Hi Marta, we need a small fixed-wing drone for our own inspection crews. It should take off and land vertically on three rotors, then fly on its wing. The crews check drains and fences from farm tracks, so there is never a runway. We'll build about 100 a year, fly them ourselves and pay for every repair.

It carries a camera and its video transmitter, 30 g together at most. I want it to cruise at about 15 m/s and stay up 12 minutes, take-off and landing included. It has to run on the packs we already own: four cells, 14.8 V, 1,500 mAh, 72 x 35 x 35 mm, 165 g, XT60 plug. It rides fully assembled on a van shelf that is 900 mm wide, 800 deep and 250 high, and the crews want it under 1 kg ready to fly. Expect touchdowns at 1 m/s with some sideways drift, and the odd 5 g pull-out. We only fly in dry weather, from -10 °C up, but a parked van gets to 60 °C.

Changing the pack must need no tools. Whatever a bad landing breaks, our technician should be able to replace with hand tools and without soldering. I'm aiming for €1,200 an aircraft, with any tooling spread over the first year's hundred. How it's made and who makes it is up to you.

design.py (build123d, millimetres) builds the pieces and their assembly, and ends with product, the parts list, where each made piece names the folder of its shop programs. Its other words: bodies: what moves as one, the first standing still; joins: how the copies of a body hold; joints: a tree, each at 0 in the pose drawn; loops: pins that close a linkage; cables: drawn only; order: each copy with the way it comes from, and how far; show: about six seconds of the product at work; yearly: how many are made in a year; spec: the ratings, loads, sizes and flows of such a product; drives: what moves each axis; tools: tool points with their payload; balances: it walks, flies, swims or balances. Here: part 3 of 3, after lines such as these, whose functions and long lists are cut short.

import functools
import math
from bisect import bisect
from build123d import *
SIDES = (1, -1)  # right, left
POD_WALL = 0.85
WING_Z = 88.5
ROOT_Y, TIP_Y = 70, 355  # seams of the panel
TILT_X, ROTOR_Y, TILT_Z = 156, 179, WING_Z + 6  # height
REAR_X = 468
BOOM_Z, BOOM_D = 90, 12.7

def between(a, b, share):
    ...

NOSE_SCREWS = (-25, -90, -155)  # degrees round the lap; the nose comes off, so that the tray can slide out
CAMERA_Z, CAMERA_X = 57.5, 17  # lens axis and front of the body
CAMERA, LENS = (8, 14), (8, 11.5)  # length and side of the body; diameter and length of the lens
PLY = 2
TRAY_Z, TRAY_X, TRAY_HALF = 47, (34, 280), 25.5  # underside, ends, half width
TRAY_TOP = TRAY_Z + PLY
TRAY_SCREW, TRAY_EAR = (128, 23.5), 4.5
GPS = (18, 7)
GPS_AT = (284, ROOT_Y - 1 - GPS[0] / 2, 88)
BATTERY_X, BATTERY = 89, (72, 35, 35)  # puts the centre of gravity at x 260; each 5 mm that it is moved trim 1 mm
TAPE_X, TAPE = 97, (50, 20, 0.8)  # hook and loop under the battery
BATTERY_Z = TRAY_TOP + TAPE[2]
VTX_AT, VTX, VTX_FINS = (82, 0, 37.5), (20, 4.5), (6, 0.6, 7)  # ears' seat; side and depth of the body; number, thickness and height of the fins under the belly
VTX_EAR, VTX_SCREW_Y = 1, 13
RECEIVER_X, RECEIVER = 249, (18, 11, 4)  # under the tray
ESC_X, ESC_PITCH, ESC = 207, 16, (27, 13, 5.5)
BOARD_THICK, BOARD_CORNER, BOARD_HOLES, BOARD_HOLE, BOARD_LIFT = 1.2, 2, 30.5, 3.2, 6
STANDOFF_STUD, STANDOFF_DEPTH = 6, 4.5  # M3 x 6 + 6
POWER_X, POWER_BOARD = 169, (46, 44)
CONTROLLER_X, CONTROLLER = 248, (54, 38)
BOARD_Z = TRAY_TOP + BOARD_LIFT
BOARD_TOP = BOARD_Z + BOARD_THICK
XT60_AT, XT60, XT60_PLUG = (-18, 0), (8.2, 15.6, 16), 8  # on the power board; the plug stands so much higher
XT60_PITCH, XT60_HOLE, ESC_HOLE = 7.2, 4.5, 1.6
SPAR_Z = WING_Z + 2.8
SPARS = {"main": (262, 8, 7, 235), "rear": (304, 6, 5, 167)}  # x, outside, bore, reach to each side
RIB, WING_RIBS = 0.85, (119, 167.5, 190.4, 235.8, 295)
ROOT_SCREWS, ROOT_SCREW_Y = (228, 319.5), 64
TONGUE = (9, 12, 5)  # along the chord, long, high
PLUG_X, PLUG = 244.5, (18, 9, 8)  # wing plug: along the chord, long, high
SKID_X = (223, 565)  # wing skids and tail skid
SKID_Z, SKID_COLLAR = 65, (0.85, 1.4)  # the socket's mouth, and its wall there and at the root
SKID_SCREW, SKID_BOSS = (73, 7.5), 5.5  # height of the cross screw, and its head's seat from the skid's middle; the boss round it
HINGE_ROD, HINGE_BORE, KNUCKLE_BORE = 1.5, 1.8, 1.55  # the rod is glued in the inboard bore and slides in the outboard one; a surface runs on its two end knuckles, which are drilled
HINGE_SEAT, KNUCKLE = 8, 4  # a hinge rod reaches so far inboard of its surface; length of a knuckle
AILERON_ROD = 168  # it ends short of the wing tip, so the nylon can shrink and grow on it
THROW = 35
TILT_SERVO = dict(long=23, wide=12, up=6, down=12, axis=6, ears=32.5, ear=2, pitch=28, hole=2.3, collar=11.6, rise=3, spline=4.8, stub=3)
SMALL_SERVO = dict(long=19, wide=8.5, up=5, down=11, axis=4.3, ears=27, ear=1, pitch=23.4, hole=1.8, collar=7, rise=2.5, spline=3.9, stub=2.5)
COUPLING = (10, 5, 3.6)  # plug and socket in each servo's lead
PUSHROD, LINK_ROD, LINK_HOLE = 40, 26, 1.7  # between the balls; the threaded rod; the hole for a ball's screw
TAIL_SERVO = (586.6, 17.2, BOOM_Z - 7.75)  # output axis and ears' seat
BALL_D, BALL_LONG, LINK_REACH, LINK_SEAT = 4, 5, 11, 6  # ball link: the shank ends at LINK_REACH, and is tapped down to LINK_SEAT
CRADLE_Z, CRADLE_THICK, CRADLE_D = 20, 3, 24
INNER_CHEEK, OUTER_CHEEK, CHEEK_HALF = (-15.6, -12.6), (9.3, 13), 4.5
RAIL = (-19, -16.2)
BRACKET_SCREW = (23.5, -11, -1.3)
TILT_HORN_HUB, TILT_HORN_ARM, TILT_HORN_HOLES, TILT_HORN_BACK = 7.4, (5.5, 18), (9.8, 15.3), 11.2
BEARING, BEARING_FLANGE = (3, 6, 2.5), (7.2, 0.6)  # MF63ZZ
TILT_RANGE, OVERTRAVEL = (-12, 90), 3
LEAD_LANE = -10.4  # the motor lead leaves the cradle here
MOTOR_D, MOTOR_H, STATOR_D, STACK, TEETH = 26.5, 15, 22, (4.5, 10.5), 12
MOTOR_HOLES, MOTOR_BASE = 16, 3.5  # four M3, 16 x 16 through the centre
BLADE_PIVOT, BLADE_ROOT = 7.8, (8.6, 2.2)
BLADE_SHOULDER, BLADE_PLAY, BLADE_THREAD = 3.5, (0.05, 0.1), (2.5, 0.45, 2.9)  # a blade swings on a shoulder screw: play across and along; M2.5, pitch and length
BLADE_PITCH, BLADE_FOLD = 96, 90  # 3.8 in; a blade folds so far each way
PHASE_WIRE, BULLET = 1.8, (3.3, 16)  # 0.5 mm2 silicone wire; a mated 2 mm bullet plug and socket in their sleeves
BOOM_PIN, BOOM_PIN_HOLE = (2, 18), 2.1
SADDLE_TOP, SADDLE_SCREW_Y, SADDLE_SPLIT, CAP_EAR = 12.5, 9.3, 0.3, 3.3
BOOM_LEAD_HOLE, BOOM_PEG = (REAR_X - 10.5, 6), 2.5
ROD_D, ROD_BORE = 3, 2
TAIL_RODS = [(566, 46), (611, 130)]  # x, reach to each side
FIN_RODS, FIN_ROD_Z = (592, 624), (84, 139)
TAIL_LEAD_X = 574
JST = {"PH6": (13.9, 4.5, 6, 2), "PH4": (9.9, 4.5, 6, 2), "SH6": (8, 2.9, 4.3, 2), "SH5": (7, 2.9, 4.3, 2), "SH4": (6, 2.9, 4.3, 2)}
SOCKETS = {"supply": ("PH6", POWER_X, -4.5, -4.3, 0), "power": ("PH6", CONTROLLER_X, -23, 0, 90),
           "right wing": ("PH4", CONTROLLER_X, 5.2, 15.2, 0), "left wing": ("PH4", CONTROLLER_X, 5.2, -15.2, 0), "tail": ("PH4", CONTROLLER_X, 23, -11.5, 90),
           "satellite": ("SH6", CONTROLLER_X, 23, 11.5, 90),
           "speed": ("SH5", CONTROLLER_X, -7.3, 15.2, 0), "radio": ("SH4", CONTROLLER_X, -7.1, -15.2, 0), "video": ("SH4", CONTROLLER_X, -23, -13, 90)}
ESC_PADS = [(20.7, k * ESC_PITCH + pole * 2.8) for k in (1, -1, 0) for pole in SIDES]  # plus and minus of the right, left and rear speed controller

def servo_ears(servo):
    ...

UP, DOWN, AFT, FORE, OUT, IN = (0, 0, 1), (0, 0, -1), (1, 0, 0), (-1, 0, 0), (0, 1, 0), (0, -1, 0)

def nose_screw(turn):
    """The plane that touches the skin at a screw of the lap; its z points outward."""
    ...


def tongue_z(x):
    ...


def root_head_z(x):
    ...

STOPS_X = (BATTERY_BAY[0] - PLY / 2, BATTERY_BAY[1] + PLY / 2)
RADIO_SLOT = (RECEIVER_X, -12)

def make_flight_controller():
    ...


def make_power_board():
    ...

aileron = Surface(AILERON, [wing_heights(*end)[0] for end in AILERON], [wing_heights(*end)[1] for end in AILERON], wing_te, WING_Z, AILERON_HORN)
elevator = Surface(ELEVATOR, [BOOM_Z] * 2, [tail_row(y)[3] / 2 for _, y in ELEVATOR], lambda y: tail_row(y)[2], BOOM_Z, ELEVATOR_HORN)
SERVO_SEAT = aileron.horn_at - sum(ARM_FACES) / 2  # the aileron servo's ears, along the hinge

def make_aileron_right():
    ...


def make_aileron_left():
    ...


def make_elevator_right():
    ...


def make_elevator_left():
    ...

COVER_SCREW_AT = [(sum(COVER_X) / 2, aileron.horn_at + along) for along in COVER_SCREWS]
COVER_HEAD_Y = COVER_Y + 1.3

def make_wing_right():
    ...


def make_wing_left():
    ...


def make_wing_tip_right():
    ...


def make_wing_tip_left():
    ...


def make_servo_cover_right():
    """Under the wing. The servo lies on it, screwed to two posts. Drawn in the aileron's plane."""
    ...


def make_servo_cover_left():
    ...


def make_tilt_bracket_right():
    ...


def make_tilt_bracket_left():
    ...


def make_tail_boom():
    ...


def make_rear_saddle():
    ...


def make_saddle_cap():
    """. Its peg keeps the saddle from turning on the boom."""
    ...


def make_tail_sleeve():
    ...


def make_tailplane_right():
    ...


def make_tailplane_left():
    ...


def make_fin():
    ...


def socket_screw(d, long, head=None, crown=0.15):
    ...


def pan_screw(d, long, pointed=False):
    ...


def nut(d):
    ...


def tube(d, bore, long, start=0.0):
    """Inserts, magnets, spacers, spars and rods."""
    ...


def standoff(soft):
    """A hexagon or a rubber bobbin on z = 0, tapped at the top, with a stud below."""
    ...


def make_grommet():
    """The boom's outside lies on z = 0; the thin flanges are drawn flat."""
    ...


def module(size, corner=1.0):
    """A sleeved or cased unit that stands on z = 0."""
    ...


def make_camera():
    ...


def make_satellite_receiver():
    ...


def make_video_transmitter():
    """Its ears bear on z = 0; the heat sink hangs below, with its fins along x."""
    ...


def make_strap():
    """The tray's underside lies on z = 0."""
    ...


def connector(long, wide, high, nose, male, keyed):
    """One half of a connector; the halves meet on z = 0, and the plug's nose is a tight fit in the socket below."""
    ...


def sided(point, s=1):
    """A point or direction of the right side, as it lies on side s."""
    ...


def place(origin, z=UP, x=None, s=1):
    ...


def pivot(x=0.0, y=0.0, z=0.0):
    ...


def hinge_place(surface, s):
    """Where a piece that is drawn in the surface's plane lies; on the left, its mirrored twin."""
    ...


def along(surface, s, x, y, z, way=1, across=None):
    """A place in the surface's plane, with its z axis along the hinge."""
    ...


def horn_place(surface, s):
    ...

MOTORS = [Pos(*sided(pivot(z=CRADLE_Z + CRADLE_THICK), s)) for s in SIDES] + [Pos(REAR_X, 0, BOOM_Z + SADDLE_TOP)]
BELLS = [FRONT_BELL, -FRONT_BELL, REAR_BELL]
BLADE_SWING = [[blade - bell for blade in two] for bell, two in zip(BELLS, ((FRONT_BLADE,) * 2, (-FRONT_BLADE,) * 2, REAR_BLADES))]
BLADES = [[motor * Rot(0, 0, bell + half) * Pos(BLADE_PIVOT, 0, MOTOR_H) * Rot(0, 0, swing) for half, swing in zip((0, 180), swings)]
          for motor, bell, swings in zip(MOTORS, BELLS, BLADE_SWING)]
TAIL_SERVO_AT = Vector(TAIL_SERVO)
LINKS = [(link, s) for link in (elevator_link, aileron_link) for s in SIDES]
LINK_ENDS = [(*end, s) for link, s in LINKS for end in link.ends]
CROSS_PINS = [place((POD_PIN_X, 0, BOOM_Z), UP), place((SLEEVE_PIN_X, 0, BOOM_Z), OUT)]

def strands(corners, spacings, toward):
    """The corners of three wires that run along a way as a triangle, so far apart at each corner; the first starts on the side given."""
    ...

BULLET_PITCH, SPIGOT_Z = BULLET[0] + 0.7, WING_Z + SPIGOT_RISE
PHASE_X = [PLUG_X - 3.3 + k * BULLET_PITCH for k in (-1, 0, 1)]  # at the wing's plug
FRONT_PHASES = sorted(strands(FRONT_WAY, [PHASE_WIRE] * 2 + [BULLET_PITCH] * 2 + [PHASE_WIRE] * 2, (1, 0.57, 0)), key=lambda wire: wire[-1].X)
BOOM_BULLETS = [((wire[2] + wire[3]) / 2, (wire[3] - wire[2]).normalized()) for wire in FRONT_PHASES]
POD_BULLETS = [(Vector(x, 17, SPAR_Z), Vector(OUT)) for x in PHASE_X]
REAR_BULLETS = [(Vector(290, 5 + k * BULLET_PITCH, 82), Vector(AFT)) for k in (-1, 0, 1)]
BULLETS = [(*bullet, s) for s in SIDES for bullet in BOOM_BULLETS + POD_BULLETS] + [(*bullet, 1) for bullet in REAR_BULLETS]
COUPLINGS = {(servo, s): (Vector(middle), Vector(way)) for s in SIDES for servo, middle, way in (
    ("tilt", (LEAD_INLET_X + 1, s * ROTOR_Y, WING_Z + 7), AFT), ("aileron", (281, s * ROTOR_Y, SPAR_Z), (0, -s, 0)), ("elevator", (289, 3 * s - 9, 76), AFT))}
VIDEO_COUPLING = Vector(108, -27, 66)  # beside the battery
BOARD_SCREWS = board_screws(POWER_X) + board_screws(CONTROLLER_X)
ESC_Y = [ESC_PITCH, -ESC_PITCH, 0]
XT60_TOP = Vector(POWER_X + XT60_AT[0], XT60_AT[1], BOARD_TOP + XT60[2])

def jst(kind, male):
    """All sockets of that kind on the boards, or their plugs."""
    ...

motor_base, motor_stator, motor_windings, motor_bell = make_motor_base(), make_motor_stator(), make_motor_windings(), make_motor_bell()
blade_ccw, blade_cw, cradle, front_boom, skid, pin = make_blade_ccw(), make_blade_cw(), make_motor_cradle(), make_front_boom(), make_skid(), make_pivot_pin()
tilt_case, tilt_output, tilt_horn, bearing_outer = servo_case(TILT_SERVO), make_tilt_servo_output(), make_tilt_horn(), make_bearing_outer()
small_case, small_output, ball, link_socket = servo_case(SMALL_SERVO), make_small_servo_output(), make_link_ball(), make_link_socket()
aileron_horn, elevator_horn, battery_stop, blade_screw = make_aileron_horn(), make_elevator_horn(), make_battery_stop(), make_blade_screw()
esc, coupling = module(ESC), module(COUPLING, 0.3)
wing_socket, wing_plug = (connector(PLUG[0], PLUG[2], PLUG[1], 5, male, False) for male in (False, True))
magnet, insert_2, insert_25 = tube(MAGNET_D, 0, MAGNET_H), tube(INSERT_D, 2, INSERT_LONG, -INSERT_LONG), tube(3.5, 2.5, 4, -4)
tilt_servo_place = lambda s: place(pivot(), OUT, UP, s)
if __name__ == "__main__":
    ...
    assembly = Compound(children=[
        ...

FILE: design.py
        *[place((x - PLY / 2, 0, TRAY_TOP), AFT) * battery_stop for x in STOPS_X],  # Battery stop
        *[Pos(TRAY_SCREW[0], s * TRAY_SCREW[1], TRAY_TOP) * pan_screw(2, 5) for s in SIDES],  # Tray screw
        Pos(POWER_X, 0, BOARD_Z) * make_power_board(),  # Power board-1
        Pos(CONTROLLER_X, 0, BOARD_Z) * make_flight_controller(),  # Flight controller-1
        *[Pos(x, y, TRAY_TOP) * standoff(False) for x, y in BOARD_SCREWS[:4]],  # Standoff
        *[Pos(x, y, TRAY_TOP) * standoff(True) for x, y in BOARD_SCREWS[4:]],  # Soft mount
        *[Pos(x, y, BOARD_TOP) * socket_screw(3, 5) for x, y in BOARD_SCREWS],  # Board screw
        *[place((x, y, TRAY_Z), DOWN) * nut(3) for x, y in BOARD_SCREWS],  # Board nut
        *[Pos(ESC_X, y, TRAY_TOP) * esc for y in ESC_Y],  # Speed controller
        # XT60: the chamfered end is minus, and lies to the left
        place(XT60_TOP, UP, IN) * connector(XT60[1], XT60[0], XT60[2], 7, False, True),  # Battery socket-1
        place(XT60_TOP, UP, IN) * connector(XT60[1], XT60[0], XT60_PLUG, 7, True, True),  # Battery plug-1
        *jst("PH6", False),  # Socket PH6
        *jst("PH6", True),  # Plug PH6
        *jst("PH4", False),  # Socket PH4
        *jst("PH4", True),  # Plug PH4
        *jst("SH6", False),  # Socket SH6
        *jst("SH6", True),  # Plug SH6
        *jst("SH5", False),  # Socket SH5
        *jst("SH5", True),  # Plug SH5
        *jst("SH4", False),  # Socket SH4
        *jst("SH4", True),  # Plug SH4
        Pos(BATTERY_X, 0, BATTERY_Z) * module(BATTERY, 3),  # Battery-1
        Pos(TAPE_X, 0, TRAY_TOP) * module(TAPE, 0.1),  # Battery tape-1
        Pos(BATTERY_X, 0, TRAY_Z) * make_strap(),  # Battery strap-1
        Pos(*VTX_AT) * make_video_transmitter(),  # Video transmitter-1
        *[Pos(VTX_AT[0], s * VTX_SCREW_Y, VTX_AT[2] + VTX_EAR) * pan_screw(1.7, 5, True) for s in SIDES],  # Transmitter screw
        Pos(VIDEO_COUPLING) * Pos(0, 0, -COUPLING[2] / 2) * coupling,  # Video coupling-1
        place((RECEIVER_X, 0, TRAY_Z), DOWN) * module(RECEIVER),  # Radio receiver-1
        Pos(*GPS_AT) * make_satellite_receiver(),  # Satellite receiver-1
        place((CAMERA_X, 0, CAMERA_Z), FORE) * make_camera(),  # Camera-1
        # wings
        Location() * make_wing_right(),  # Wing right-1
        Location() * make_wing_left(),  # Wing left-1
        Location() * make_wing_tip_right(),  # Wing tip right-1
        Location() * make_wing_tip_left(),  # Wing tip left-1
        *[place((x, -reach, SPAR_Z), OUT) * tube(d, bore, 2 * reach) for x, d, bore, reach in [SPARS["main"]]],  # Main spar
        *[place((x, -reach, SPAR_Z), OUT) * tube(d, bore, 2 * reach) for x, d, bore, reach in [SPARS["rear"]]],  # Rear spar
        *[Pos(x, s * ROOT_SCREW_Y, root_head_z(x)) * socket_screw(2.5, 6) for s in SIDES for x in ROOT_SCREWS],  # Wing screw
        *[Pos(x, s * ROOT_SCREW_Y, tongue_z(x) + TONGUE[2] / 2) * insert_25 for s in SIDES for x in ROOT_SCREWS],  # Insert M2.5
        *[place((PLUG_X, ROOT_Y, SPAR_Z), OUT, s=s) * wing_socket for s in SIDES],  # Wing socket
        *[place((PLUG_X, ROOT_Y, SPAR_Z), OUT, s=s) * wing_plug for s in SIDES],  # Wing plug
        hinge_place(aileron, 1) * make_aileron_right(),  # Aileron right-1
        hinge_place(aileron, -1) * make_aileron_left(),  # Aileron left-1
        *[hinge_place(aileron, s) * tube(HINGE_ROD, 0, AILERON_ROD, -HINGE_SEAT) for s in SIDES],  # Aileron rod
        *[horn_place(aileron, s) * aileron_horn for s in SIDES],  # Aileron horn
        hinge_place(aileron, 1) * make_servo_cover_right(),  # Servo cover right-1
        hinge_place(aileron, -1) * make_servo_cover_left(),  # Servo cover left-1
        *[place(aileron.point(x, COVER_HEAD_Y, z), aileron.plane.y_dir, s=s) * pan_screw(1.7, 6, True) for s in SIDES for x, z in COVER_SCREW_AT],  # Cover screw
        *[along(aileron, s, -PUSHROD, 0, SERVO_SEAT, 1, -aileron.plane.x_dir) * small_case for s in SIDES],  # Surface servo
        *[along(aileron, s, -PUSHROD, 0, SERVO_SEAT, 1, aileron.plane.y_dir) * small_output for s in SIDES],  # Surface servo arm
        *[along(aileron, s, -PUSHROD - ear, 0, SERVO_SEAT + SMALL_SERVO["ear"]) * pan_screw(1.7, 5, True) for s in SIDES for ear in servo_ears(SMALL_SERVO)],  # Servo screw
        *[Pos(SKID_X[0], s * ROTOR_Y, SKID_Z) * Rot(0, 0, 90 - 90 * s) * skid for s in SIDES],  # Skid
        Pos(SKID_X[1], 0, SKID_Z) * skid,  # Skid-3
        *[place((x, y + SKID_SCREW[1], SKID_SCREW[0]), OUT, s=s) * pan_screw(2.2, 9.5, True) for x, y, s in ((SKID_X[0], ROTOR_Y, 1), (SKID_X[0], ROTOR_Y, -1), (SKID_X[1], 0, 1))],  # Skid screw
        # front booms and tilt joints
        *[Pos(0, s * ROTOR_Y, 0) * front_boom for s in SIDES],  # Front boom
        Pos(*sided(pivot(), 1)) * make_tilt_bracket_right(),  # Tilt bracket right-1
        Pos(*sided(pivot(), -1)) * make_tilt_bracket_left(),  # Tilt bracket left-1
        *[place(pivot(*BRACKET_SCREW), IN, s=s) * pan_screw(2.2, 13, True) for s in SIDES],  # Bracket screw
        *[tilt_servo_place(s) * tilt_case for s in SIDES],  # Tilt servo
        *[tilt_servo_place(s) * tilt_output for s in SIDES],  # Tilt servo output
        *[tilt_servo_place(s) * tilt_horn for s in SIDES],  # Tilt horn
        *[place(pivot(0, OUTER_CHEEK[1]), OUT, s=s) * pan_screw(2, 4) for s in SIDES],  # Horn screw
        *[place(pivot(0, TILT_SERVO["ear"], ear), OUT, s=s) * pan_screw(2.2, 6.5, True) for s in SIDES for ear in servo_ears(TILT_SERVO)],  # Tilt screw
        *[place(pivot(0, OUTER_CHEEK[1], z), OUT, s=s) * pan_screw(2, 5) for s in SIDES for z in TILT_HORN_HOLES],  # Cradle screw
        *[Pos(*sided(pivot(), s)) * Rot(0, 0, 90 - 90 * s) * cradle for s in SIDES],  # Motor cradle
        *[place(pivot(0, RAIL[1]), IN, s=s) * bearing_outer for s in SIDES],  # Tilt bearing outer ring
        *[place(pivot(0, RAIL[1]), IN, s=s) * tube(4.4, BEARING[0], BEARING[2]) for s in SIDES],  # Tilt bearing inner ring
        *[place(pivot(0, INNER_CHEEK[0]), OUT, s=s) * pin for s in SIDES],  # Pivot pin
        # rotors: right, left, rear
        *[motor * motor_base for motor in MOTORS],  # Motor base
        *[motor * motor_stator for motor in MOTORS],  # Motor stator
        *[motor * motor_windings for motor in MOTORS],  # Motor windings
        *[motor * tube(10.2, 3.1, 1, STACK[1]) for motor in MOTORS],  # Motor bearing
        *[motor * Rot(0, 0, bell) * motor_bell for motor, bell in zip(MOTORS, BELLS)],  # Motor bell
        *[motor * tube(3, 0, MOTOR_H, 0.5) for motor in MOTORS],  # Motor shaft
        *[motor * Rot(0, 0, 45 + 90 * k) * place((MOTOR_HOLES / 2, 0, -CRADLE_THICK), DOWN) * socket_screw(3, 6, (5.7, 1.65, 2), 1.2) for motor in MOTORS for k in range(4)],  # Motor screw
        *[spot * blade_ccw for spot in BLADES[0]],  # Blade CCW
        *[spot * blade_cw for spot in BLADES[1] + BLADES[2]],  # Blade CW
        *[spot * blade_screw for pair in BLADES for spot in pair],  # Blade screw
        # tail boom and tail
        Pos(0, 0, BOOM_Z) * make_tail_boom(),  # Tail boom-1
        *[spot * tube(BOOM_PIN[0], 0, BOOM_PIN[1], -BOOM_PIN[1] / 2) for spot in CROSS_PINS],  # Boom pin
        Pos(BOOM_LEAD_HOLE[0], 0, BOOM_Z + BOOM_D / 2) * make_grommet(),  # Grommet-1
        Pos(REAR_X, 0, BOOM_Z) * make_rear_saddle(),  # Rear saddle-1
        Pos(REAR_X, 0, BOOM_Z) * make_saddle_cap(),  # Saddle cap-1
        *[place((REAR_X, SADDLE_SCREW_Y, BOOM_Z - CAP_EAR), DOWN, s=s) * socket_screw(2, 8) for s in SIDES],  # Saddle screw
        Location() * make_tail_sleeve(),  # Tail sleeve-1
        *[place((x, -reach, BOOM_Z), OUT) * tube(ROD_D, ROD_BORE, 2 * reach) for x, reach in TAIL_RODS[:1]],  # Front tail rod
        *[place((x, -reach, BOOM_Z), OUT) * tube(ROD_D, ROD_BORE, 2 * reach) for x, reach in TAIL_RODS[1:]],  # Rear tail rod
        *[Pos(x, 0, FIN_ROD_Z[0]) * tube(ROD_D, ROD_BORE, FIN_ROD_Z[1] - FIN_ROD_Z[0]) for x in FIN_RODS],  # Fin rod
        Location() * make_fin(),  # Fin-1
        Location() * make_tailplane_right(),  # Tailplane right-1
        Location() * make_tailplane_left(),  # Tailplane left-1
        hinge_place(elevator, 1) * make_elevator_right(),  # Elevator right-1
        hinge_place(elevator, -1) * make_elevator_left(),  # Elevator left-1
        *[hinge_place(elevator, s) * tube(HINGE_ROD, 0, 153, -HINGE_SEAT) for s in SIDES],  # Elevator rod
        *[horn_place(elevator, s) * elevator_horn for s in SIDES],  # Elevator horn
        *[place(TAIL_SERVO_AT, DOWN, FORE, s) * small_case for s in SIDES],  # Surface servo
        *[place(TAIL_SERVO_AT, DOWN, OUT, s) * small_output for s in SIDES],  # Surface servo arm
        *[place(TAIL_SERVO_AT - Vector(ear, 0, SMALL_SERVO["ear"]), DOWN, s=s) * pan_screw(1.7, 5, True) for s in SIDES for ear in servo_ears(SMALL_SERVO)],  # Servo screw
        # links of the elevators, then of the ailerons
        *[place(centre, side, s=s) * ball for centre, side, _, _, s in LINK_ENDS],  # Link ball
        *[place(centre, side - way * way.dot(side), way, s) * link_socket for centre, side, _, way, s in LINK_ENDS],  # Link socket
        *[place(between(*link.balls, 0.5) + link.way * LINK_ROD / 2, link.way, UP, s) * tube(2, 0, LINK_ROD, -LINK_ROD) for link, s in LINKS],  # Link rod
        *[place(centre + way * LINK_REACH, way, way.cross(Vector(UP)), s) * nut(2) for centre, _, _, way, s in LINK_ENDS],  # Link lock nut
        *[place(centre - side * (BALL_LONG / 2 + thick), -side, s=s) * socket_screw(1.6, 8) for centre, side, thick, _, s in LINK_ENDS],  # Link screw
        *[place(centre + side * BALL_LONG / 2, side, s=s) * nut(1.6) for centre, side, _, _, s in LINK_ENDS],  # Link nut
        # couplings in the leads
        *[place(middle, UP, way) * Pos(0, 0, -COUPLING[2] / 2) * coupling for middle, way in COUPLINGS.values()],  # Servo coupling
        *[place(middle, way, s=s) * tube(BULLET[0], 0, BULLET[1], -BULLET[1] / 2) for middle, way, s in BULLETS],  # Motor coupling
        # screws of the nose, and the inserts for tray, nose and tilt horns
        *[nose_screw(turn).location * pan_screw(2, 4) for turn in NOSE_SCREWS],  # Nose screw
        *[Pos(TRAY_SCREW[0], s * TRAY_SCREW[1], TRAY_Z) * insert_2 for s in SIDES],  # Insert M2
        *[nose_screw(turn).offset(-POD_WALL - 0.05).location * insert_2 for turn in NOSE_SCREWS],  # Insert M2
        *[place(pivot(0, TILT_HORN_BACK, z), OUT, s=s) * insert_2 for s in SIDES for z in TILT_HORN_HOLES],  # Insert M2
    ])


# ================================================================ the product
HANDS = [("right", 1, 1), ("left", -1, 2)]  # name, side, number of its copies
ROTORS = ["right", "left", "rear"]
MOTOR_PARTS = ["Motor base", "Motor stator", "Motor windings", "Motor bearing", "Motor bell", "Motor shaft"]
BLADE_COPIES = [["Blade CCW-1", "Blade CCW-2"], ["Blade CW-1", "Blade CW-2"], ["Blade CW-3", "Blade CW-4"]]
SATIN, DYED = "#1d1d1d paint", "#242424 plastic"
MOTOR = "brushless outrunner motor 2206, 1300 KV, 14.8 V, 10 A, with a bridge for two blades"
TILT_SERVO_NAME = "digital servo 23 x 12 x 24, metal gears, 6 V, 0.9 A, 0.3 N m"
SMALL_SERVO_NAME = "digital servo 19 x 8.5, metal gears, 6 V, 0.35 A, 0.12 N m"


def copies(name, *numbers):
    return [f"{name}-{n}" for n in numbers]


def pair(name, n, first=0):
    return copies(name, first + 2 * n - 1, first + 2 * n)


def made(name, material="PA12", finish=SATIN):
    return {name: {"folder": name.lower().replace(" ", "_"), "material": material, "finish": finish}}


def bought(what, material, finish, grams, **more):
    return {"bought": what, "material": material, "finish": finish, "grams": grams, **more}


def carbon(d, bore, long):
    what = f"carbon fibre tube {d} x {bore}" if bore else f"carbon fibre rod {d}"
    return bought(f"{what}, {long} long", "carbon fibre", "#2a2a2a plastic", round(math.pi / 4 * (d * d - bore * bore) * long * 0.0015, 1))


def thread(d, pitch, start, end, male=False):
    return {"male": male, "d": d, "pitch": pitch, "from": sided(start), "to": sided(end)}


pieces = {}
for piece in ["Centre section", "Nose section", "Canopy", "Hatch", "Front boom", "Tail sleeve", "Fin",
              *(f"{kind} {hand}" for kind in ("Wing", "Wing tip", "Aileron", "Tailplane", "Elevator", "Servo cover") for hand, _, _ in HANDS)]:
    pieces |= made(piece)
for piece in ["Tilt bracket right", "Tilt bracket left", "Motor cradle", "Rear saddle", "Saddle cap", "Skid"]:
    pieces |= made(piece, finish=DYED)
for piece in ["Tray", "Rear frame", "Battery stop"]:
    pieces |= made(piece, "plywood", "plywood")
pieces |= made("Aileron horn", "ABS", "white plastic") | made("Elevator horn", "ABS", "white plastic")
pieces |= made("Pivot pin", "stainless steel 303", "stainless steel")
pieces |= made("Tail boom", "aluminium 7075-T6", "black anodised") | made("Power board", "FR4", "green") | made("Flight controller", "FR4", "blue")
motor_holes = [Vector(MOTOR_HOLES / 2, 0, 0).rotate(Axis.Z, 45 + 90 * k) for k in range(4)]
post_threads = [thread(3, 0.5, (0, 0, 0), (0, 0, -STANDOFF_STUD), True), thread(3, 0.5, (0, 0, BOARD_LIFT), (0, 0, BOARD_LIFT - STANDOFF_DEPTH))]
pieces |= {
    "Motor base": bought(MOTOR, "aluminium 7075", "black anodised", 3, threads=[thread(3, 0.5, p, p + Vector(0, 0, MOTOR_BASE)) for p in motor_holes]),
    "Motor stator": bought(MOTOR, "silicon steel", "#3c4852 paint", 6),
    "Motor windings": bought(MOTOR, "copper", "copper", 4.5),
    "Motor bearing": bought(MOTOR, "bearing steel", "chrome", 0.5),
    "Motor bell": bought(MOTOR, "aluminium and steel", "black anodised", 9, threads=[thread(*BLADE_THREAD[:2], (s * BLADE_PIVOT, 0, MOTOR_H), (s * BLADE_PIVOT, 0, MOTOR_H - 3)) for s in SIDES]),
    "Motor shaft": bought(MOTOR, "steel", "chrome", 0.8),
    "Blade CCW": bought("propeller blade 7 x 3.8, anticlockwise", "PA6-GF30", DYED, 1.7),
    "Blade CW": bought("propeller blade 7 x 3.8, clockwise", "PA6-GF30", DYED, 1.7),
    "Blade screw": bought("shoulder screw 3.5 x 2.3, M2.5, with a flat head of 8, for folding blades", "steel", "blackened steel", 0.65,
                          threads=[thread(*BLADE_THREAD[:2], (0, 0, 0), (0, 0, -BLADE_THREAD[2]), True)]),
    "Tilt servo": bought(TILT_SERVO_NAME, "PA6-GF30", "black plastic", 11.5),
    "Tilt servo output": bought(TILT_SERVO_NAME, "brass", "brass", 0.7, threads=[thread(2, 0.4, (0, 0, 12), (0, 0, 8))]),
    "Tilt horn": bought("servo horn, single arm, 4.8 mm spline", "aluminium", "black anodised", 0.65),
    "Surface servo": bought(SMALL_SERVO_NAME, "PA6-GF30", "white plastic", 4.4),
    "Surface servo arm": bought(SMALL_SERVO_NAME, "acetal (POM)", "white plastic", 0.4),
    "Tilt bearing outer ring": bought("flanged ball bearing MF63ZZ, 3 x 6 x 2.5", "bearing steel", "steel", 0.2),
    "Tilt bearing inner ring": bought("flanged ball bearing MF63ZZ, 3 x 6 x 2.5", "bearing steel", "steel", 0.1),
    "Link ball": bought("ball link 4 mm, M2", "brass", "brass", 0.2),
    "Link socket": bought("ball link 4 mm, M2", "PA6", "black plastic", 0.1, threads=[thread(2, 0.4, (LINK_REACH, 0, 0), (LINK_SEAT, 0, 0))]),
    "Main spar": carbon(*SPARS["main"][1:3], 2 * SPARS["main"][3]),
    "Rear spar": carbon(*SPARS["rear"][1:3], 2 * SPARS["rear"][3]),
    "Front tail rod": carbon(ROD_D, ROD_BORE, 2 * TAIL_RODS[0][1]),
    "Rear tail rod": carbon(ROD_D, ROD_BORE, 2 * TAIL_RODS[1][1]),
    "Fin rod": carbon(ROD_D, ROD_BORE, FIN_ROD_Z[1] - FIN_ROD_Z[0]),
    "Boom pin": carbon(BOOM_PIN[0], 0, BOOM_PIN[1]),
    "Aileron rod": carbon(HINGE_ROD, 0, AILERON_ROD),
    "Elevator rod": carbon(HINGE_ROD, 0, 153),
    "Battery": bought("lithium polymer battery 4S, 14.8 V, 1500 mAh, 75 C, with balance lead", "lithium polymer", "#2f5fb0 plastic", 165),

    "Battery strap": bought("hook-and-loop battery strap 16 x 200", "fabric", "red fabric", 2.5, flexible=True),
    "Battery tape": bought("low-profile hook-and-loop tape 20 x 50, self-adhesive, mated", "PA6", "black fabric", 0.4),
    "Battery plug": bought("XT60 plug, female, 30 A", "PA6", "yellow plastic", 3.5),
    "Battery socket": bought("XT60 board socket, male, 30 A", "PA6", "yellow plastic", 3),
    "Wing plug": bought("wing plug, keyed, 3 x 15 A and 4 x 3 A", "PA6", "green plastic", 1.6),
    "Wing socket": bought("wing socket, keyed, 3 x 15 A and 4 x 3 A", "PA6", "green plastic", 1.4),
    "Speed controller": bought("brushless speed controller 20 A, 2 to 4 cells, with current limit", "circuit board in a sleeve", "#303860 plastic", 5),
    "Video transmitter": bought("video transmitter 5.8 GHz, 5 V, 1.5 W, with finned heat sink and aerial", "aluminium on a circuit board", "black anodised", 5.5),
    "Radio receiver": bought("radio receiver 2.4 GHz with telemetry, 5 V, with aerial", "circuit board in a sleeve", "#303030 plastic", 1.5),
    "Satellite receiver": bought("satellite receiver with compass 18 x 18, 5 V", "ceramic on a circuit board", "#c9a878 plastic", 5),
    "Camera": bought("camera 14 x 14, 5 V, 0.6 W", "ABS", "black plastic", 3.5),
    "Standoff": bought("male-female hexagon standoff M3 x 6 + 6, 5.5 across flats, aluminium", "aluminium", "black anodised", 0.45, threads=post_threads),
    "Soft mount": bought("male-female damping standoff M3 x 6 + 6, silicone on aluminium ends", "silicone", "red rubber", 0.55, threads=post_threads),
    "Board screw": bought("ISO4762 M3x5", "aluminium", "black anodised", 0.25),
    "Grommet": bought("thin-walled grommet for a 6 mm hole", "silicone", "black rubber", 0.05, flexible=True),
    **dict.fromkeys(("Servo coupling", "Video coupling"), bought("wire-to-wire plug and socket, keyed, 1.25 mm pitch, 3 poles, 1 A, mated", "PA6", "ivory plastic", 0.15)),
    "Motor coupling": bought("bullet plug and socket 2 mm, 20 A, in coloured sleeves, mated", "brass in a sleeve", "black plastic", 0.3),
    "Board nut": bought("ISO4032 M3", "nylon", "black plastic", 0.05),
    "Magnet": {"bought": "MAGNET 6x3"},
    "Insert M2": {"bought": "INSERT M2x3"},
    "Insert M2.5": {"bought": "INSERT M2.5x4"},
    "Wing screw": {"bought": "ISO4762 M2.5x6", "finish": "stainless steel"},
    **{name: {"bought": size, "finish": "blackened steel"} for name, size in {
        "Hatch screw": "ISO4762 M2x5", "Cover screw": "TAPPING 1.7x6", "Servo screw": "TAPPING 1.7x5", "Bracket screw": "TAPPING 2.2x13", "Horn screw": "ISO7045 M2x4",
        "Tilt screw": "TAPPING 2.2x6.5", "Skid screw": "TAPPING 2.2x9.5", "Motor screw": "ISO7380 M3x6", "Saddle screw": "ISO4762 M2x8",
        "Nose screw": "ISO7045 M2x4", "Tray screw": "ISO7045 M2x5", "Cradle screw": "ISO7045 M2x5", "Transmitter screw": "TAPPING 1.7x5",
        "Link rod": "ROD M2x26", "Link screw": "ISO4762 M1.6x8", "Link nut": "ISO4032 M1.6", "Link lock nut": "ISO4032 M2"}.items()},
}

for kind in JST:
    pieces |= {f"Socket {kind}": bought(f"JST {kind[:2]} board socket, {kind[2]} poles", "PA6", "ivory plastic", 0.3 if kind[0] == "P" else 0.1),
               f"Plug {kind}": bought(f"JST {kind[:2]} plug, {kind[2]} poles", "PA6", "white plastic", 0.15 if kind[0] == "P" else 0.05)}
# kind and number of the copies of each socket and its plug
MATED = {name: f"{kind}-{[other for other, row in SOCKETS.items() if row[0] == kind].index(name) + 1}" for name, (kind, *_) in SOCKETS.items()}

bodies, joints, loops, drives = {"airframe": ["Centre section-1"]}, [], [], []
HATCH_INSERTS, SADDLE_INSERTS, PIVOT_INSERTS, TRAY_INSERTS = (pair("Insert M2", n) for n in (1, 2, 3, 4))
NOSE_INSERTS, HORN_INSERTS = copies("Insert M2", 9, 10, 11), [pair("Insert M2", n, 11) for n in (1, 2)]
joins = [["Magnet-1", "Nose section-1", "glue"], ["Magnet-2", "Centre section-1", "glue"],
         ["Magnet-3", "Canopy-1", "glue"], ["Magnet-4", "Canopy-1", "glue"], ["Magnet-3", "Magnet-1", "magnet"], ["Magnet-4", "Magnet-2", "magnet"],
         *([insert, "Rear saddle-1", "press"] for insert in SADDLE_INSERTS),
         *([insert, "Centre section-1", "press"] for insert in HATCH_INSERTS + TRAY_INSERTS + NOSE_INSERTS), ["Rear frame-1", "Centre section-1", "glue"],
         *([unit, "Tray-1", "glue"] for unit in [*copies("Speed controller", 1, 2, 3), "Radio receiver-1", *copies("Battery stop", 1, 2), "Battery tape-1"]),
         *([glued, socket, "glue"] for n, socket in enumerate(("Centre section-1", "Tail sleeve-1"), 1) for glued in ("Tail boom-1", f"Boom pin-{n}")),
         ["Satellite receiver-1", "Centre section-1", "glue"], ["Camera-1", "Nose section-1", "glue"],
         ["Battery socket-1", "Power board-1", "solder"], ["Battery plug-1", "Battery socket-1", "press"],
         *([f"Socket {copy}", "Power board-1" if name == "supply" else "Flight controller-1", "solder"] for name, copy in MATED.items()),
         *([f"Plug {copy}", f"Socket {copy}", "press"] for copy in MATED.values()),
         ["Battery strap-1", "Tray-1", "tie"], ["Battery strap-1", "Battery-1", "tie"],
         ["Grommet-1", "Tail boom-1", "snap"], ["Fin-1", "Tail sleeve-1", "glue"],
         *([rod, "Tail sleeve-1", "glue"] for rod in ("Front tail rod-1", "Rear tail rod-1", "Fin rod-1", "Fin rod-2"))]


def hinge(name, on, at, axis, travel=None, **more):
    joints.append({"name": name, "type": "hinge", "on": on, "moves": name, "at": at, "axis": axis, **({"range": list(travel)} if travel else {}), **more})


def ball_parts(k):
    return [f"Link {part}-{k}" for part in ("ball", "screw", "nut")]


def link_body(name, servo, surface, k):
    """The link of that number, on its two balls."""
    link, s = LINKS[k - 1]
    bodies[name] = [f"Link rod-{k}", *pair("Link lock nut", k), *pair("Link socket", k)]
    joints.append({"name": name, "type": "ball", "on": servo, "moves": name, "at": sided(link.balls[0], s), "axis": sided(link.ends[0][1], s)})
    loops.append({"between": [name, surface], "type": "ball", "at": sided(link.balls[1], s)})


def spanwise(way, s):
    """A hinge's axis on side s, so that a positive angle turns both sides alike."""
    return sided(Vector(way) * s, s)


for hand, s, n in HANDS:
    tilt, wing_servo, tail_servo = f"tilt {hand}", f"aileron servo {hand}", f"elevator servo {hand}"
    bodies[tilt] = [*(f"{name}-{n}" for name in ["Motor cradle", "Tilt servo output", "Tilt horn", "Horn screw", "Pivot pin", "Tilt bearing inner ring", *MOTOR_PARTS[:4]]),
                    PIVOT_INSERTS[n - 1], *HORN_INSERTS[n - 1], *pair("Cradle screw", n), *copies("Motor screw", *range(4 * n - 3, 4 * n + 1))]
    hinge(tilt, "airframe", sided(pivot(), s), list(IN), TILT_RANGE)
    drives.append({"joint": tilt, "by": [f"Tilt servo-{n}", f"Tilt servo output-{n}"], "rated": 0.1, "peak": 0.3, "speed": 500})

    axis = spanwise(aileron.plane.z_dir, s)
    bodies |= {wing_servo: [f"Surface servo arm-{n}", *ball_parts(2 * n + 3)], f"aileron {hand}": [f"Aileron {hand}-1", f"Aileron horn-{n}", *ball_parts(2 * n + 4)]}
    hinge(wing_servo, "airframe", sided(aileron.point(-PUSHROD, 0, SERVO_SEAT + SMALL_SERVO["up"]), s), axis, (-THROW, THROW))
    hinge(f"aileron {hand}", "airframe", sided(aileron.point(0, 0, aileron.long / 2), s), axis, (-THROW, THROW))
    link_body(f"pushrod {hand}", wing_servo, f"aileron {hand}", 2 + n)

    bodies |= {tail_servo: [f"Surface servo arm-{2 + n}", *ball_parts(2 * n - 1)], f"elevator {hand}": [f"Elevator {hand}-1", f"Elevator horn-{n}", *ball_parts(2 * n)]}
    hinge(tail_servo, "airframe", sided(TAIL_SERVO_AT - Vector(0, 0, SMALL_SERVO["up"]), s), [0, 0, s], (-46, 46))
    hinge(f"elevator {hand}", "airframe", sided(elevator.point(0, 0, elevator.long / 2), s), spanwise(elevator.plane.z_dir, s), (-THROW, THROW))
    link_body(f"link {hand}", tail_servo, f"elevator {hand}", n)
    drives += [{"joint": servo, "by": [f"Surface servo-{k}", f"Surface servo arm-{k}"], "rated": 0.04, "peak": 0.12, "speed": 600} for servo, k in ((wing_servo, n), (tail_servo, 2 + n))]

    panel, half = f"Wing {hand}-1", f"Tailplane {hand}-1"
    joins += [*([other, panel, "glue"] for other in (f"Wing tip {hand}-1", f"Front boom-{n}", f"Wing plug-{n}", f"Aileron rod-{n}")),
              *([insert, panel, "press"] for insert in pair("Insert M2.5", n)), [f"Wing socket-{n}", "Centre section-1", "glue"],
              [f"Aileron horn-{n}", f"Aileron {hand}-1", "glue"], [f"Elevator horn-{n}", f"Elevator {hand}-1", "glue"],
              [half, "Tail sleeve-1", "glue"], [f"Elevator rod-{n}", half, "glue"],
              *([insert, f"Motor cradle-{n}", "press"] for insert in (PIVOT_INSERTS[n - 1], *HORN_INSERTS[n - 1])), [f"Tilt bearing outer ring-{n}", f"Tilt bracket {hand}-1", "press"]]

for n, (rotor, motor) in enumerate(zip(ROTORS, MOTORS), 1):
    bodies[f"rotor {rotor}"] = [f"Motor bell-{n}", f"Motor shaft-{n}", *pair("Blade screw", n)]
    hinge(f"rotor {rotor}", "airframe" if rotor == "rear" else f"tilt {rotor}", sided(motor.position + Vector(0, 0, sum(STACK) / 2)), list(UP if rotor == "right" else DOWN))
    for k, (blade, spot, swing) in enumerate(zip(BLADE_COPIES[n - 1], BLADES[n - 1], BLADE_SWING[n - 1]), 1):  # each blade swings freely, and flies straight out as the rotor runs up
        bodies[f"blade {rotor} {k}"] = [blade]
        hinge(f"blade {rotor} {k}", f"rotor {rotor}", sided(spot.position + Vector(0, 0, BLADE_ROOT[1] / 2)), list(UP), [round(s * BLADE_FOLD - swing, 1) for s in (-1, 1)], holds_by="load")
    # hover takes 0.033 N m at 8,900 rpm; the speed controller's limit of 10 A gives 0.07 N m, 13,000 rpm and 6.2 N
    drives.append({"joint": f"rotor {rotor}", "by": [f"Motor stator-{n}", f"Motor bell-{n}"], "rated": 0.045, "peak": 0.07, "speed": 78000})


def put(names, way=None, travel=30, s=1, **more):
    return {"put": [names] if isinstance(names, str) else names, **({"from": sided(way, s), "travel": travel} if way else {}), **more}


def group(name, *steps):
    return {"group": name, "steps": list(steps)}


def motor_group(name, mount, n, *first):
    return group(name, put(mount), *first, put([f"{part}-{n}" for part in MOTOR_PARTS], UP), put(copies("Motor screw", *range(4 * n - 3, 4 * n + 1)), DOWN))


def link_group(name, k):
    link, s = LINKS[k - 1]
    ends = list(zip((2 * k - 1, 2 * k), (-link.way, link.way)))
    return group(name, put(f"Link rod-{k}"), *(put(f"Link lock nut-{end}", way, 10, s) for end, way in ends),
                 *(put([f"Link socket-{end}", f"Link ball-{end}"], way, 10, s) for end, way in ends))


def bullets(first):
    return copies("Motor coupling", first, first + 1, first + 2)


def wing_steps(hand, s, n):
    """The wing's plug comes with its harness, which is drawn in on a string before the plug is glued and the boom goes on."""
    out, aft, down = aileron.plane.z_dir, aileron.plane.x_dir, aileron.plane.y_dir
    return [group(f"aileron {hand}", put(f"Aileron {hand}-1"), put(f"Aileron horn-{n}", down, 20, s)),
            group(f"aileron servo {hand}", put(f"Servo cover {hand}-1"), put([f"Surface servo-{n}", f"Surface servo arm-{n}"], -down, 30, s), put(pair("Servo screw", n), out, 30, s)),
            link_group(f"pushrod {hand}", 2 + n),
            motor_group(f"cradle {hand}", f"Motor cradle-{n}", n, put(PIVOT_INSERTS[n - 1], IN, 10, s), put(HORN_INSERTS[n - 1], OUT, 10, s)),
            group(f"wing {hand}", put(f"Wing {hand}-1"), put(pair("Insert M2.5", n), UP, 20), put(f"Wing plug-{n}", IN, 25, s),
                  put(f"@aileron {hand}", aft, 50, s), put(f"Aileron rod-{n}", out, 175, s), put(f"Wing tip {hand}-1", OUT, 20, s),
                  put(f"Servo coupling-{3 * n - 1}", path=[sided((0, 32, 0), s), [0, 0, -25]]),
                  put(f"@aileron servo {hand}", down, 25, s), put(pair("Cover screw", n), down, 15, s),
                  put(f"@pushrod {hand}", down, 15, s), put(pair("Link screw", n, 4), out, 15, s), put(pair("Link nut", n, 4), -out, 15, s),
                  put(f"Front boom-{n}", FORE), put(f"Servo coupling-{3 * n - 2}", DOWN, 25),
                  put(f"Tilt bracket {hand}-1", FORE), put(f"Bracket screw-{n}", IN, 25, s),
                  put([f"Tilt bearing outer ring-{n}", f"Tilt bearing inner ring-{n}"], OUT, 30, s),
                  put([f"Tilt servo-{n}", f"Tilt servo output-{n}"], OUT, 30, s), put(pair("Tilt screw", n), OUT, 20, s),
                  put(f"Tilt horn-{n}", OUT, 10, s), put(f"Horn screw-{n}", OUT, 10, s), put(f"@cradle {hand}", UP), put(pair("Cradle screw", n), OUT, 15, s),
                  put(f"Pivot pin-{n}", IN, 12, s), put(bullets(6 * n - 5), -BOOM_BULLETS[0][1], 25, s), put(f"Skid-{n}", DOWN, 25), put(f"Skid screw-{n}", OUT, 15, s))]


def tailplane_steps(hand, s, n):
    out, front, rear = elevator.plane.z_dir, 2 * n - 1, 2 * n
    return [group(f"elevator {hand}", put(f"Elevator {hand}-1"), put(f"Elevator horn-{n}", DOWN, 20)), link_group(f"link {hand}", n),
            group(f"tailplane {hand}", put(f"Tailplane {hand}-1"), put(f"@elevator {hand}", elevator.plane.x_dir, 50, s), put(f"Elevator rod-{n}", out, 160, s),
                  put([f"Surface servo-{2 + n}", f"Surface servo arm-{2 + n}"], DOWN, 25), put(pair("Servo screw", n, 4), DOWN, 20),
                  put(f"@link {hand}", path=[sided(elevator.plane.x_dir * -8, s), sided((0, 170, 0), s)]),
                  put(f"Link screw-{front}", DOWN, 15), put(f"Link nut-{front}", path=[[0, 0, 2.5], sided((-50, 0, 0))]),
                  put(f"Link screw-{rear}", out, 15, s), put(f"Link nut-{rear}", -out, 20, s))]


# Every soldered joint is made on the bench. These plugs are mated through the hatch once the tray is in, the others on the tray beforehand.
HATCH_PLUGS = [f"Plug {MATED[name]}" for name in ("right wing", "left wing", "tail", "satellite")]
order = [
    group("power board", put("Power board-1"), put(["Battery socket-1", f"Socket {MATED['supply']}"], UP)),
    group("flight controller", put("Flight controller-1"), put([f"Socket {copy}" for name, copy in MATED.items() if name != "supply"], UP)),
    group("boom", put("Tail boom-1"), put("Grommet-1", UP, 10)),
    group("tray", put("Tray-1"), put([*copies("Battery stop", 1, 2), "Battery tape-1", *copies("Standoff", 1, 2, 3, 4), *copies("Soft mount", 1, 2, 3, 4)], UP),
          put(copies("Board nut", *range(1, 9)), DOWN), put("@power board", UP), put("@flight controller", UP), put(copies("Board screw", *range(1, 9)), UP),
          put(copies("Speed controller", 1, 2, 3), UP), put("Radio receiver-1", DOWN), put([f"Plug {copy}" for copy in MATED.values() if f"Plug {copy}" not in HATCH_PLUGS], UP)),
    group("nose", put("Nose section-1"), put("Magnet-1", UP), put("Camera-1", path=[[32, 0, 0], [0, 0, 50]]),
          put("Video transmitter-1", UP, 60), put(copies("Transmitter screw", 1, 2), UP, 45)),
    group("canopy", put("Canopy-1"), put(copies("Magnet", 3, 4), DOWN, 40)),
    motor_group("rear motor", "Rear saddle-1", 3, put(SADDLE_INSERTS, DOWN)),
    *(step for hand in HANDS for step in wing_steps(*hand) + tailplane_steps(*hand)),
    group("tail", put("Tail sleeve-1"), put(["Front tail rod-1", "Rear tail rod-1"], OUT, 270), put(copies("Fin rod", 1, 2), UP), put("Fin-1", UP, 50),
          put("@tailplane right", OUT, 130), put("@tailplane left", IN, 130), put("Skid-3", DOWN, 25), put("Skid screw-3", OUT, 15)),
    put("Centre section-1"), put([*HATCH_INSERTS, "Magnet-2"], UP), put(TRAY_INSERTS, UP, 60),
    *(put(insert, nose_screw(turn).z_dir, 10) for insert, turn in zip(NOSE_INSERTS, NOSE_SCREWS)),
    put("Wing socket-1", OUT), put("Wing socket-2", IN), put("Satellite receiver-1", OUT), put("Rear frame-1", FORE, 200),
    put("@boom", AFT, 70), put("Boom pin-1", UP), put("@rear motor", UP), put("Saddle cap-1", DOWN), put(copies("Saddle screw", 1, 2), DOWN),
    put("@tail", AFT, 60), put("Boom pin-2", OUT),
    put("@tray", FORE, 200), put(copies("Tray screw", 1, 2), UP, 60), put("@nose", FORE, 100),
    *(put(f"Nose screw-{n}", nose_screw(turn).z_dir, 10) for n, turn in enumerate(NOSE_SCREWS, 1)), put("Video coupling-1", UP, 40),
    put(HATCH_PLUGS, UP, 50), put([*copies("Servo coupling", 3, 6), *bullets(13)], UP, 40),
    *(put(bullets(6 * n - 2), path=[sided((0, -15, 0), s), [0, 0, 30]]) for _, s, n in HANDS),
    put(["Main spar-1", "Rear spar-1"], OUT, 360), put("@wing right", OUT, 230), put("@wing left", IN, 230),
    put(copies("Wing screw", 1, 2, 3, 4), UP),
    # the open strap is threaded through the tray before that goes in, and is closed over the battery here
    put("Battery-1", UP, 70), put("Battery strap-1", in_place="wound"), put("Battery plug-1", UP, 50), put("@canopy", UP, 45),
    put("Hatch-1", UP), put(copies("Hatch screw", 1, 2), UP),
    put([blade for two in BLADE_COPIES for blade in two], UP), put(copies("Blade screw", *range(1, 7)), UP),
]


def lead(d, colour, *corners, s=1, start=(), bend=None):
    """A cable through the airframe that runs straight between these corners and rounds each with 3.5 diameters."""
    points, through = [Vector(p) for p in corners], [[body, sided(p, s), sided(Vector(way).normalized(), s)] for body, p, way in start]
    ways = [(b - a).normalized() for a, b in zip(points, points[1:])]
    spots = [] if start else [(points[0], ways[0])]
    for corner, before, after in zip(points[1:], ways, ways[1:]):
        reach = (bend or 3.5 * d) * math.tan(math.radians(before.get_angle(after)) / 2)
        spots += [(corner - before * reach, before), (corner + after * reach, after)]
    spots.append((points[-1], ways[-1]))
    kept = spots[:1]
    for point, way in spots[1:]:
        if (point - kept[-1][0]).dot(way) > 0.3:
            kept.append((point, way))
    return {"d": d, "finish": f"{colour} rubber", "through": through + [["airframe", sided(p, s), sided(way, s)] for p, way in kept]}


def cores(*corners, s=1, colours=("brown", "red", "orange")):
    """A lead of thin cores side by side: ground, supply and signal."""
    first, last = (Vector(corners[1]) - Vector(corners[0])).normalized(), (Vector(corners[-1]) - Vector(corners[-2])).normalized()
    wires = []
    for k, colour in enumerate(colours):
        shift = Vector(0.5, -0.5, 0).rotate(Axis((0, 0, 0), (1, 1, 1)), 360 * k / len(colours)) * 0.8
        points = [Vector(p) + shift for p in corners]
        points[0], points[-1] = points[0] - first * shift.dot(first), points[-1] - last * shift.dot(last)
        wires.append(lead(0.8, colour, *points, s=s, bend=3.2))
    return wires


def plug(name, z=None, along=0.0):
    """Where a lead leaves the plug of that name, or the point above it at height z."""
    kind, board, x, y, turn = SOCKETS[name]
    return Vector(board + x, y, z or BOARD_TOP + sum(JST[kind][2:])) + Vector(along, 0, 0).rotate(Axis.Z, turn)


def ends(middle, way, long=BULLET[1]):
    """Where the wires enter and leave a coupling."""
    return [middle + Vector(way) * end * long / 2 for end in (-1, 1)]


#   14.8 V, 32 A peak: battery > XT60 > 40 A fuse and cut-off switch on the power board > three 20 A speed controllers > motors of 10 A each, on three wires of 0.5 mm2
#   6 V, 4 A, for the servos only (3.2 A with all six stalled): converter on the power board > flight controller > a resettable fuse each for
#     the right wing and the left wing (a tilt servo of 0.9 A and an aileron servo of 0.35 A) and the tail (two elevator servos of 0.35 A)
#   5 V, 2 A: battery > 1.5 A fuse on the power board > converter on the flight controller, which falls back on the 6 V rail through a diode
#     > its 3.3 V regulator, radio (0.1 A), satellite receiver (0.05 A), video transmitter and camera (0.42 A; at low power until the craft is armed)
# Each front motor, tilt servo and aileron servo is reached through its wing's plug; the rear motor and the elevator servos through the tail boom.
# The flight controller gives all nine drive signals. Each servo's lead and the video lead part at a coupling, each motor's wires at bullets.
# The pack has no protection of its own: the fuse guards it against shorts, and the flight controller, which reads its voltage, warns at 14 V and
# lands at 13.2 V. Below 12 V, once the motors have been disarmed for five minutes, it opens the cut-off switch over the blue wire between the boards,
# which parts the pack from both boards and all that they feed; the switch stays open until the pack is plugged in anew. The transmitter's cut switch stops the motors; pulling the XT60 plug cuts every drive.
SIGNAL, PHASES = ("black", "red", "yellow"), ("black", "blue", "yellow")
MOTOR_LEAD = [(-1.4, 0, CRADLE_Z + 3.8, (1, 0, -1.7)), (1.3, 0, CRADLE_Z - 0.8, (1, 0, -1.4)), (9.4, 0.8, 5.2, (1, 0, -2))]  # from the motor round the servo to the slack loop
MOTOR_STRANDS = [(-0.7, -0.9), (1.1, 0), (-0.7, 0.9)]  # each wire's place beside that way
esc_top, esc_out, vtx_top = TRAY_TOP + ESC[2], ESC_X + 9, VTX_AT[2] + VTX_EAR
plug_in, plug_out, signal_x = ROOT_Y - PLUG[1], ROOT_Y + PLUG[1], PLUG_X + 5.5
xt60_top, battery_top, battery_lead_x = XT60_TOP.Z + XT60_PLUG, BATTERY_Z + BATTERY[2], BATTERY_X + BATTERY[0] / 2 - 5
video_ends = ends(VIDEO_COUPLING, AFT, COUPLING[0])
cables = [lead(3.2, colour, (battery_lead_x, y, battery_top), (battery_lead_x, y, battery_top + 11.6), (XT60_TOP.X, y, battery_top + 11.6), (XT60_TOP.X, y, xt60_top))
          for colour, y in (("red", XT60_PITCH / 2), ("black", -XT60_PITCH / 2))]
cables += [lead(1.8, colour, (POWER_X + x, y, BOARD_TOP), (POWER_X + x, y, BOARD_TOP + 7.5), (ESC_X - 4, y, BOARD_TOP + 7.5), (ESC_X - 4, y, esc_top))
           for (x, y), colour in zip(ESC_PADS, ["red", "black"] * 3)]
cables += [lead(1.2, colour, plug("supply", along=pin), plug("supply", 78 - 0.7 * pin, pin), plug("power", 78 - 0.7 * pin, pin), plug("power", along=pin))
           for pin, colour in zip(range(-5, 6, 2), ("black", "black", "red", "red", "orange", "blue"))]
for k, y in enumerate(ESC_Y):
    cables += cores((ESC_X + 2, y, esc_top), (ESC_X + 2, y, 68 + k * 1.8), plug("speed", 68 + k * 1.8, k - 1), plug("speed", along=k - 1), colours=("black", "white"))
cables += [
    *cores((GPS_AT[0], GPS_AT[1] - GPS[0] / 2, GPS_AT[2] + 1.6), (GPS_AT[0], 36, GPS_AT[2] + 1.6), plug("satellite", 86), plug("satellite"), colours=(*SIGNAL, "white", "green", "blue")),
    *cores((CAMERA_X + CAMERA[0], -3, CAMERA_Z), (32, -3, CAMERA_Z), (50, -22, 58), (68, -26.5, 55), (70, -25.5, 44), (VTX_AT[0] - 7, -6, 43), (VTX_AT[0] - 7, -6, vtx_top), colours=SIGNAL),
    *cores((VTX_AT[0] + 7, -6, vtx_top), (VTX_AT[0] + 7, -6, 43), (92, -28, 44), video_ends[0] - Vector(9, 0, 0), video_ends[0], colours=SIGNAL),
    *cores(video_ends[1], (150, -28, 66), (212, -27, 68), plug("video", 68), plug("video"), colours=SIGNAL),
    *cores((RECEIVER_X, -RECEIVER[1] / 2, TRAY_Z - 2), (*RADIO_SLOT, TRAY_Z - 2), (*RADIO_SLOT, TRAY_TOP + 2.6), (RECEIVER_X - 6, -21.2, TRAY_TOP + 2.6), (RECEIVER_X - 7, -22, 68),
           plug("radio", 68), plug("radio"), colours=(*SIGNAL, "white")),
]
rear_phases = strands([(318, 3.3, BOOM_Z), (400, 3.3, BOOM_Z), (REAR_X - 40, 0, BOOM_Z - 3), (BOOM_LEAD_HOLE[0] - 0.3, 0, BOOM_Z - 3), (BOOM_LEAD_HOLE[0] + 0.6, 0, BOOM_Z + SADDLE_TOP + 3.6)],
                      [PHASE_WIRE] * 5, UP)
for k, (colour, bullet, wire) in enumerate(zip(PHASES, REAR_BULLETS, sorted(rear_phases, key=lambda wire: wire[0].Y))):
    (front, back), y, z = ends(*bullet), (k - 1) * BULLET_PITCH, 66 - k
    cables += [lead(PHASE_WIRE, colour, (esc_out, y, esc_top), (esc_out, y, z), (224, 7.5 + 2.5 * k, z), (246, front.Y - 1, 68), front - Vector(12, 0, 0), front),
               lead(PHASE_WIRE, colour, back, back + Vector(4, 0, 0), *wire)]
for hand, s, n in HANDS:
    servo_lead = aileron.point(-PUSHROD - SMALL_SERVO["axis"], -0.5, SERVO_SEAT - SMALL_SERVO["down"] + 2)
    tilt_ends, aileron_ends, elevator_ends = (ends(*COUPLINGS[key], COUPLING[0]) for key in (("tilt", 1), ("aileron", 1), ("elevator", s)))
    for k, (colour, wire, boom_bullet, pod_bullet, (aft, out)) in enumerate(zip(PHASES, FRONT_PHASES, BOOM_BULLETS, POD_BULLETS, MOTOR_STRANDS)):
        (low, high), (inner, outer) = ends(*boom_bullet), ends(*pod_bullet)
        x, y, z = PHASE_X[k], ESC_PITCH + (k - 1) * BULLET_PITCH, 77 - 2 * k
        cables += [lead(PHASE_WIRE, colour, (esc_out, y, esc_top), (esc_out, y, z), (inner.X, 2, z), (inner.X, 2, SPAR_Z), inner, s=s),
                   lead(PHASE_WIRE, colour, outer, (outer.X, plug_in, SPAR_Z), s=s),
                   lead(PHASE_WIRE, colour, high, *wire[3:], (x, plug_out + 10, SPAR_Z), (x, plug_out, SPAR_Z), s=s),
                   lead(PHASE_WIRE, colour, *wire[:3], low, s=s,
                        start=[(f"tilt {hand}", pivot(ahead + aft, LEAD_LANE - inward + out, up), way) for ahead, inward, up, way in MOTOR_LEAD])]
    cables += [
        *cores(plug("right wing"), plug("right wing", 78), (signal_x, 30, SPAR_Z), (signal_x, plug_in, SPAR_Z), s=s, colours=("brown", "red", "orange", "yellow")),
        *cores(pivot(TILT_SERVO["wide"] / 2, 3, -14), pivot(14, 3, -14), pivot(22, 1.5, -16.5), pivot(35, 0, -16.5), tilt_ends[0] - Vector(4, 0, 0), tilt_ends[0], s=s),
        *cores(tilt_ends[1], tilt_ends[1] + Vector(1.5, 0, 0), (211, ROTOR_Y + 3.8, SPIGOT_Z + 2), (signal_x - 2, ROTOR_Y + 3.8, SPIGOT_Z), (signal_x - 2, 110, SPAR_Z), (signal_x - 1, plug_out, SPAR_Z), s=s),
        *cores(servo_lead, servo_lead - Vector(4.5, 0, 0), (274, 195, SPAR_Z), aileron_ends[0] + Vector(0, 4, 0), aileron_ends[0], s=s),
        *cores(aileron_ends[1], (280, 106, SPAR_Z), (272, 100, SPAR_Z + 6), (256, 100, SPAR_Z + 6),
               (signal_x + 1.5, 92, SPAR_Z), (signal_x + 1.5, plug_out, SPAR_Z), s=s),
        *cores(plug("tail", along=2 * s), plug("tail", elevator_ends[0].Z, 2 * s), elevator_ends[0] - Vector(3, 0, 0), elevator_ends[0]),
        *cores(elevator_ends[1], elevator_ends[1] + Vector(4, 0, 0), (322, -3.3, BOOM_Z + 1.1 * s), (480, -3.3, BOOM_Z + 1.1 * s), (515, s * 1.2, BOOM_Z + 3.4),
               (TAIL_LEAD_X - 6, s * 1.2, BOOM_Z + 3.4), (TAIL_LEAD_X + 1, s * 4, BOOM_Z), (TAIL_LEAD_X + 2, s * TAIL_SERVO[1], BOOM_Z),
               (TAIL_SERVO[0] - SMALL_SERVO["axis"], s * TAIL_SERVO[1], BOOM_Z)),
    ]


def scene(seconds, front, rear, **angles):
    move = {"rotor right": 360 * front, "rotor left": 360 * front, "rotor rear": 360 * rear}
    move |= {f"blade {rotor} {k}": round(-swing, 1) for rotor, swings in zip(ROTORS, BLADE_SWING) for k, swing in enumerate(swings, 1)}
    for name, both in angles.items():
        move |= {f"{name.replace('_', ' ')} {hand}": angle for (hand, _, _), angle in zip(HANDS, both)}
    return {"move": move, "seconds": seconds, "steady": True}


product = {
    "name": "Tilt-rotor tricopter VTOL aeroplane",
    "yearly": 100,
    "pieces": pieces, "bodies": bodies, "joins": joins, "joints": joints, "loops": loops, "drives": drives, "cables": cables, "order": order,
    "balances": True,
    "tools": [{"on": "Camera-1", "at": [CAMERA_X, 0, CAMERA_Z], "payload_kg": 0.03}],
    "show": [scene(0.8, 2, 2), scene(0.6, 4, 4, tilt=(12, -12)), scene(1.4, 8, 7, tilt=(90, 90)),
             scene(0.6, 10, 7, aileron_servo=(THROW, -THROW), elevator_servo=(40, 40)), scene(0.9, 13, 7, aileron_servo=(-THROW, THROW), elevator_servo=(-40, -40)),
             scene(0.5, 15, 7, aileron_servo=(0, 0), elevator_servo=(0, 0)), scene(1.4, 19, 10, tilt=(0, 0))],
    "spec": {"size": [683, 780, 205], "grams": 759, "volts": 14.8,
             # full thrust, the lift and the battery's weight in a pull-out at 5 g, a touchdown at 1 m/s with drift, and a tilt servo stalled on its stop
             "loads": [*({"on": f"Motor base-{n}", "newtons": 6.2, "way": list(UP)} for n in (1, 3)),
                       {"on": "Wing right-1", "newtons": 21, "way": list(UP), "at": [SPARS["main"][0], WING_RIBS[2], WING_Z]},
                       {"on": "Skid-1", "newtons": 64, "way": [0, 0.45, 0.89], "at": [SKID_X[0], ROTOR_Y, 1]},
                       {"on": "Battery-1", "newtons": 8, "way": list(DOWN)}, {"joint": "tilt right", "newton_metres": 0.3}]},
}
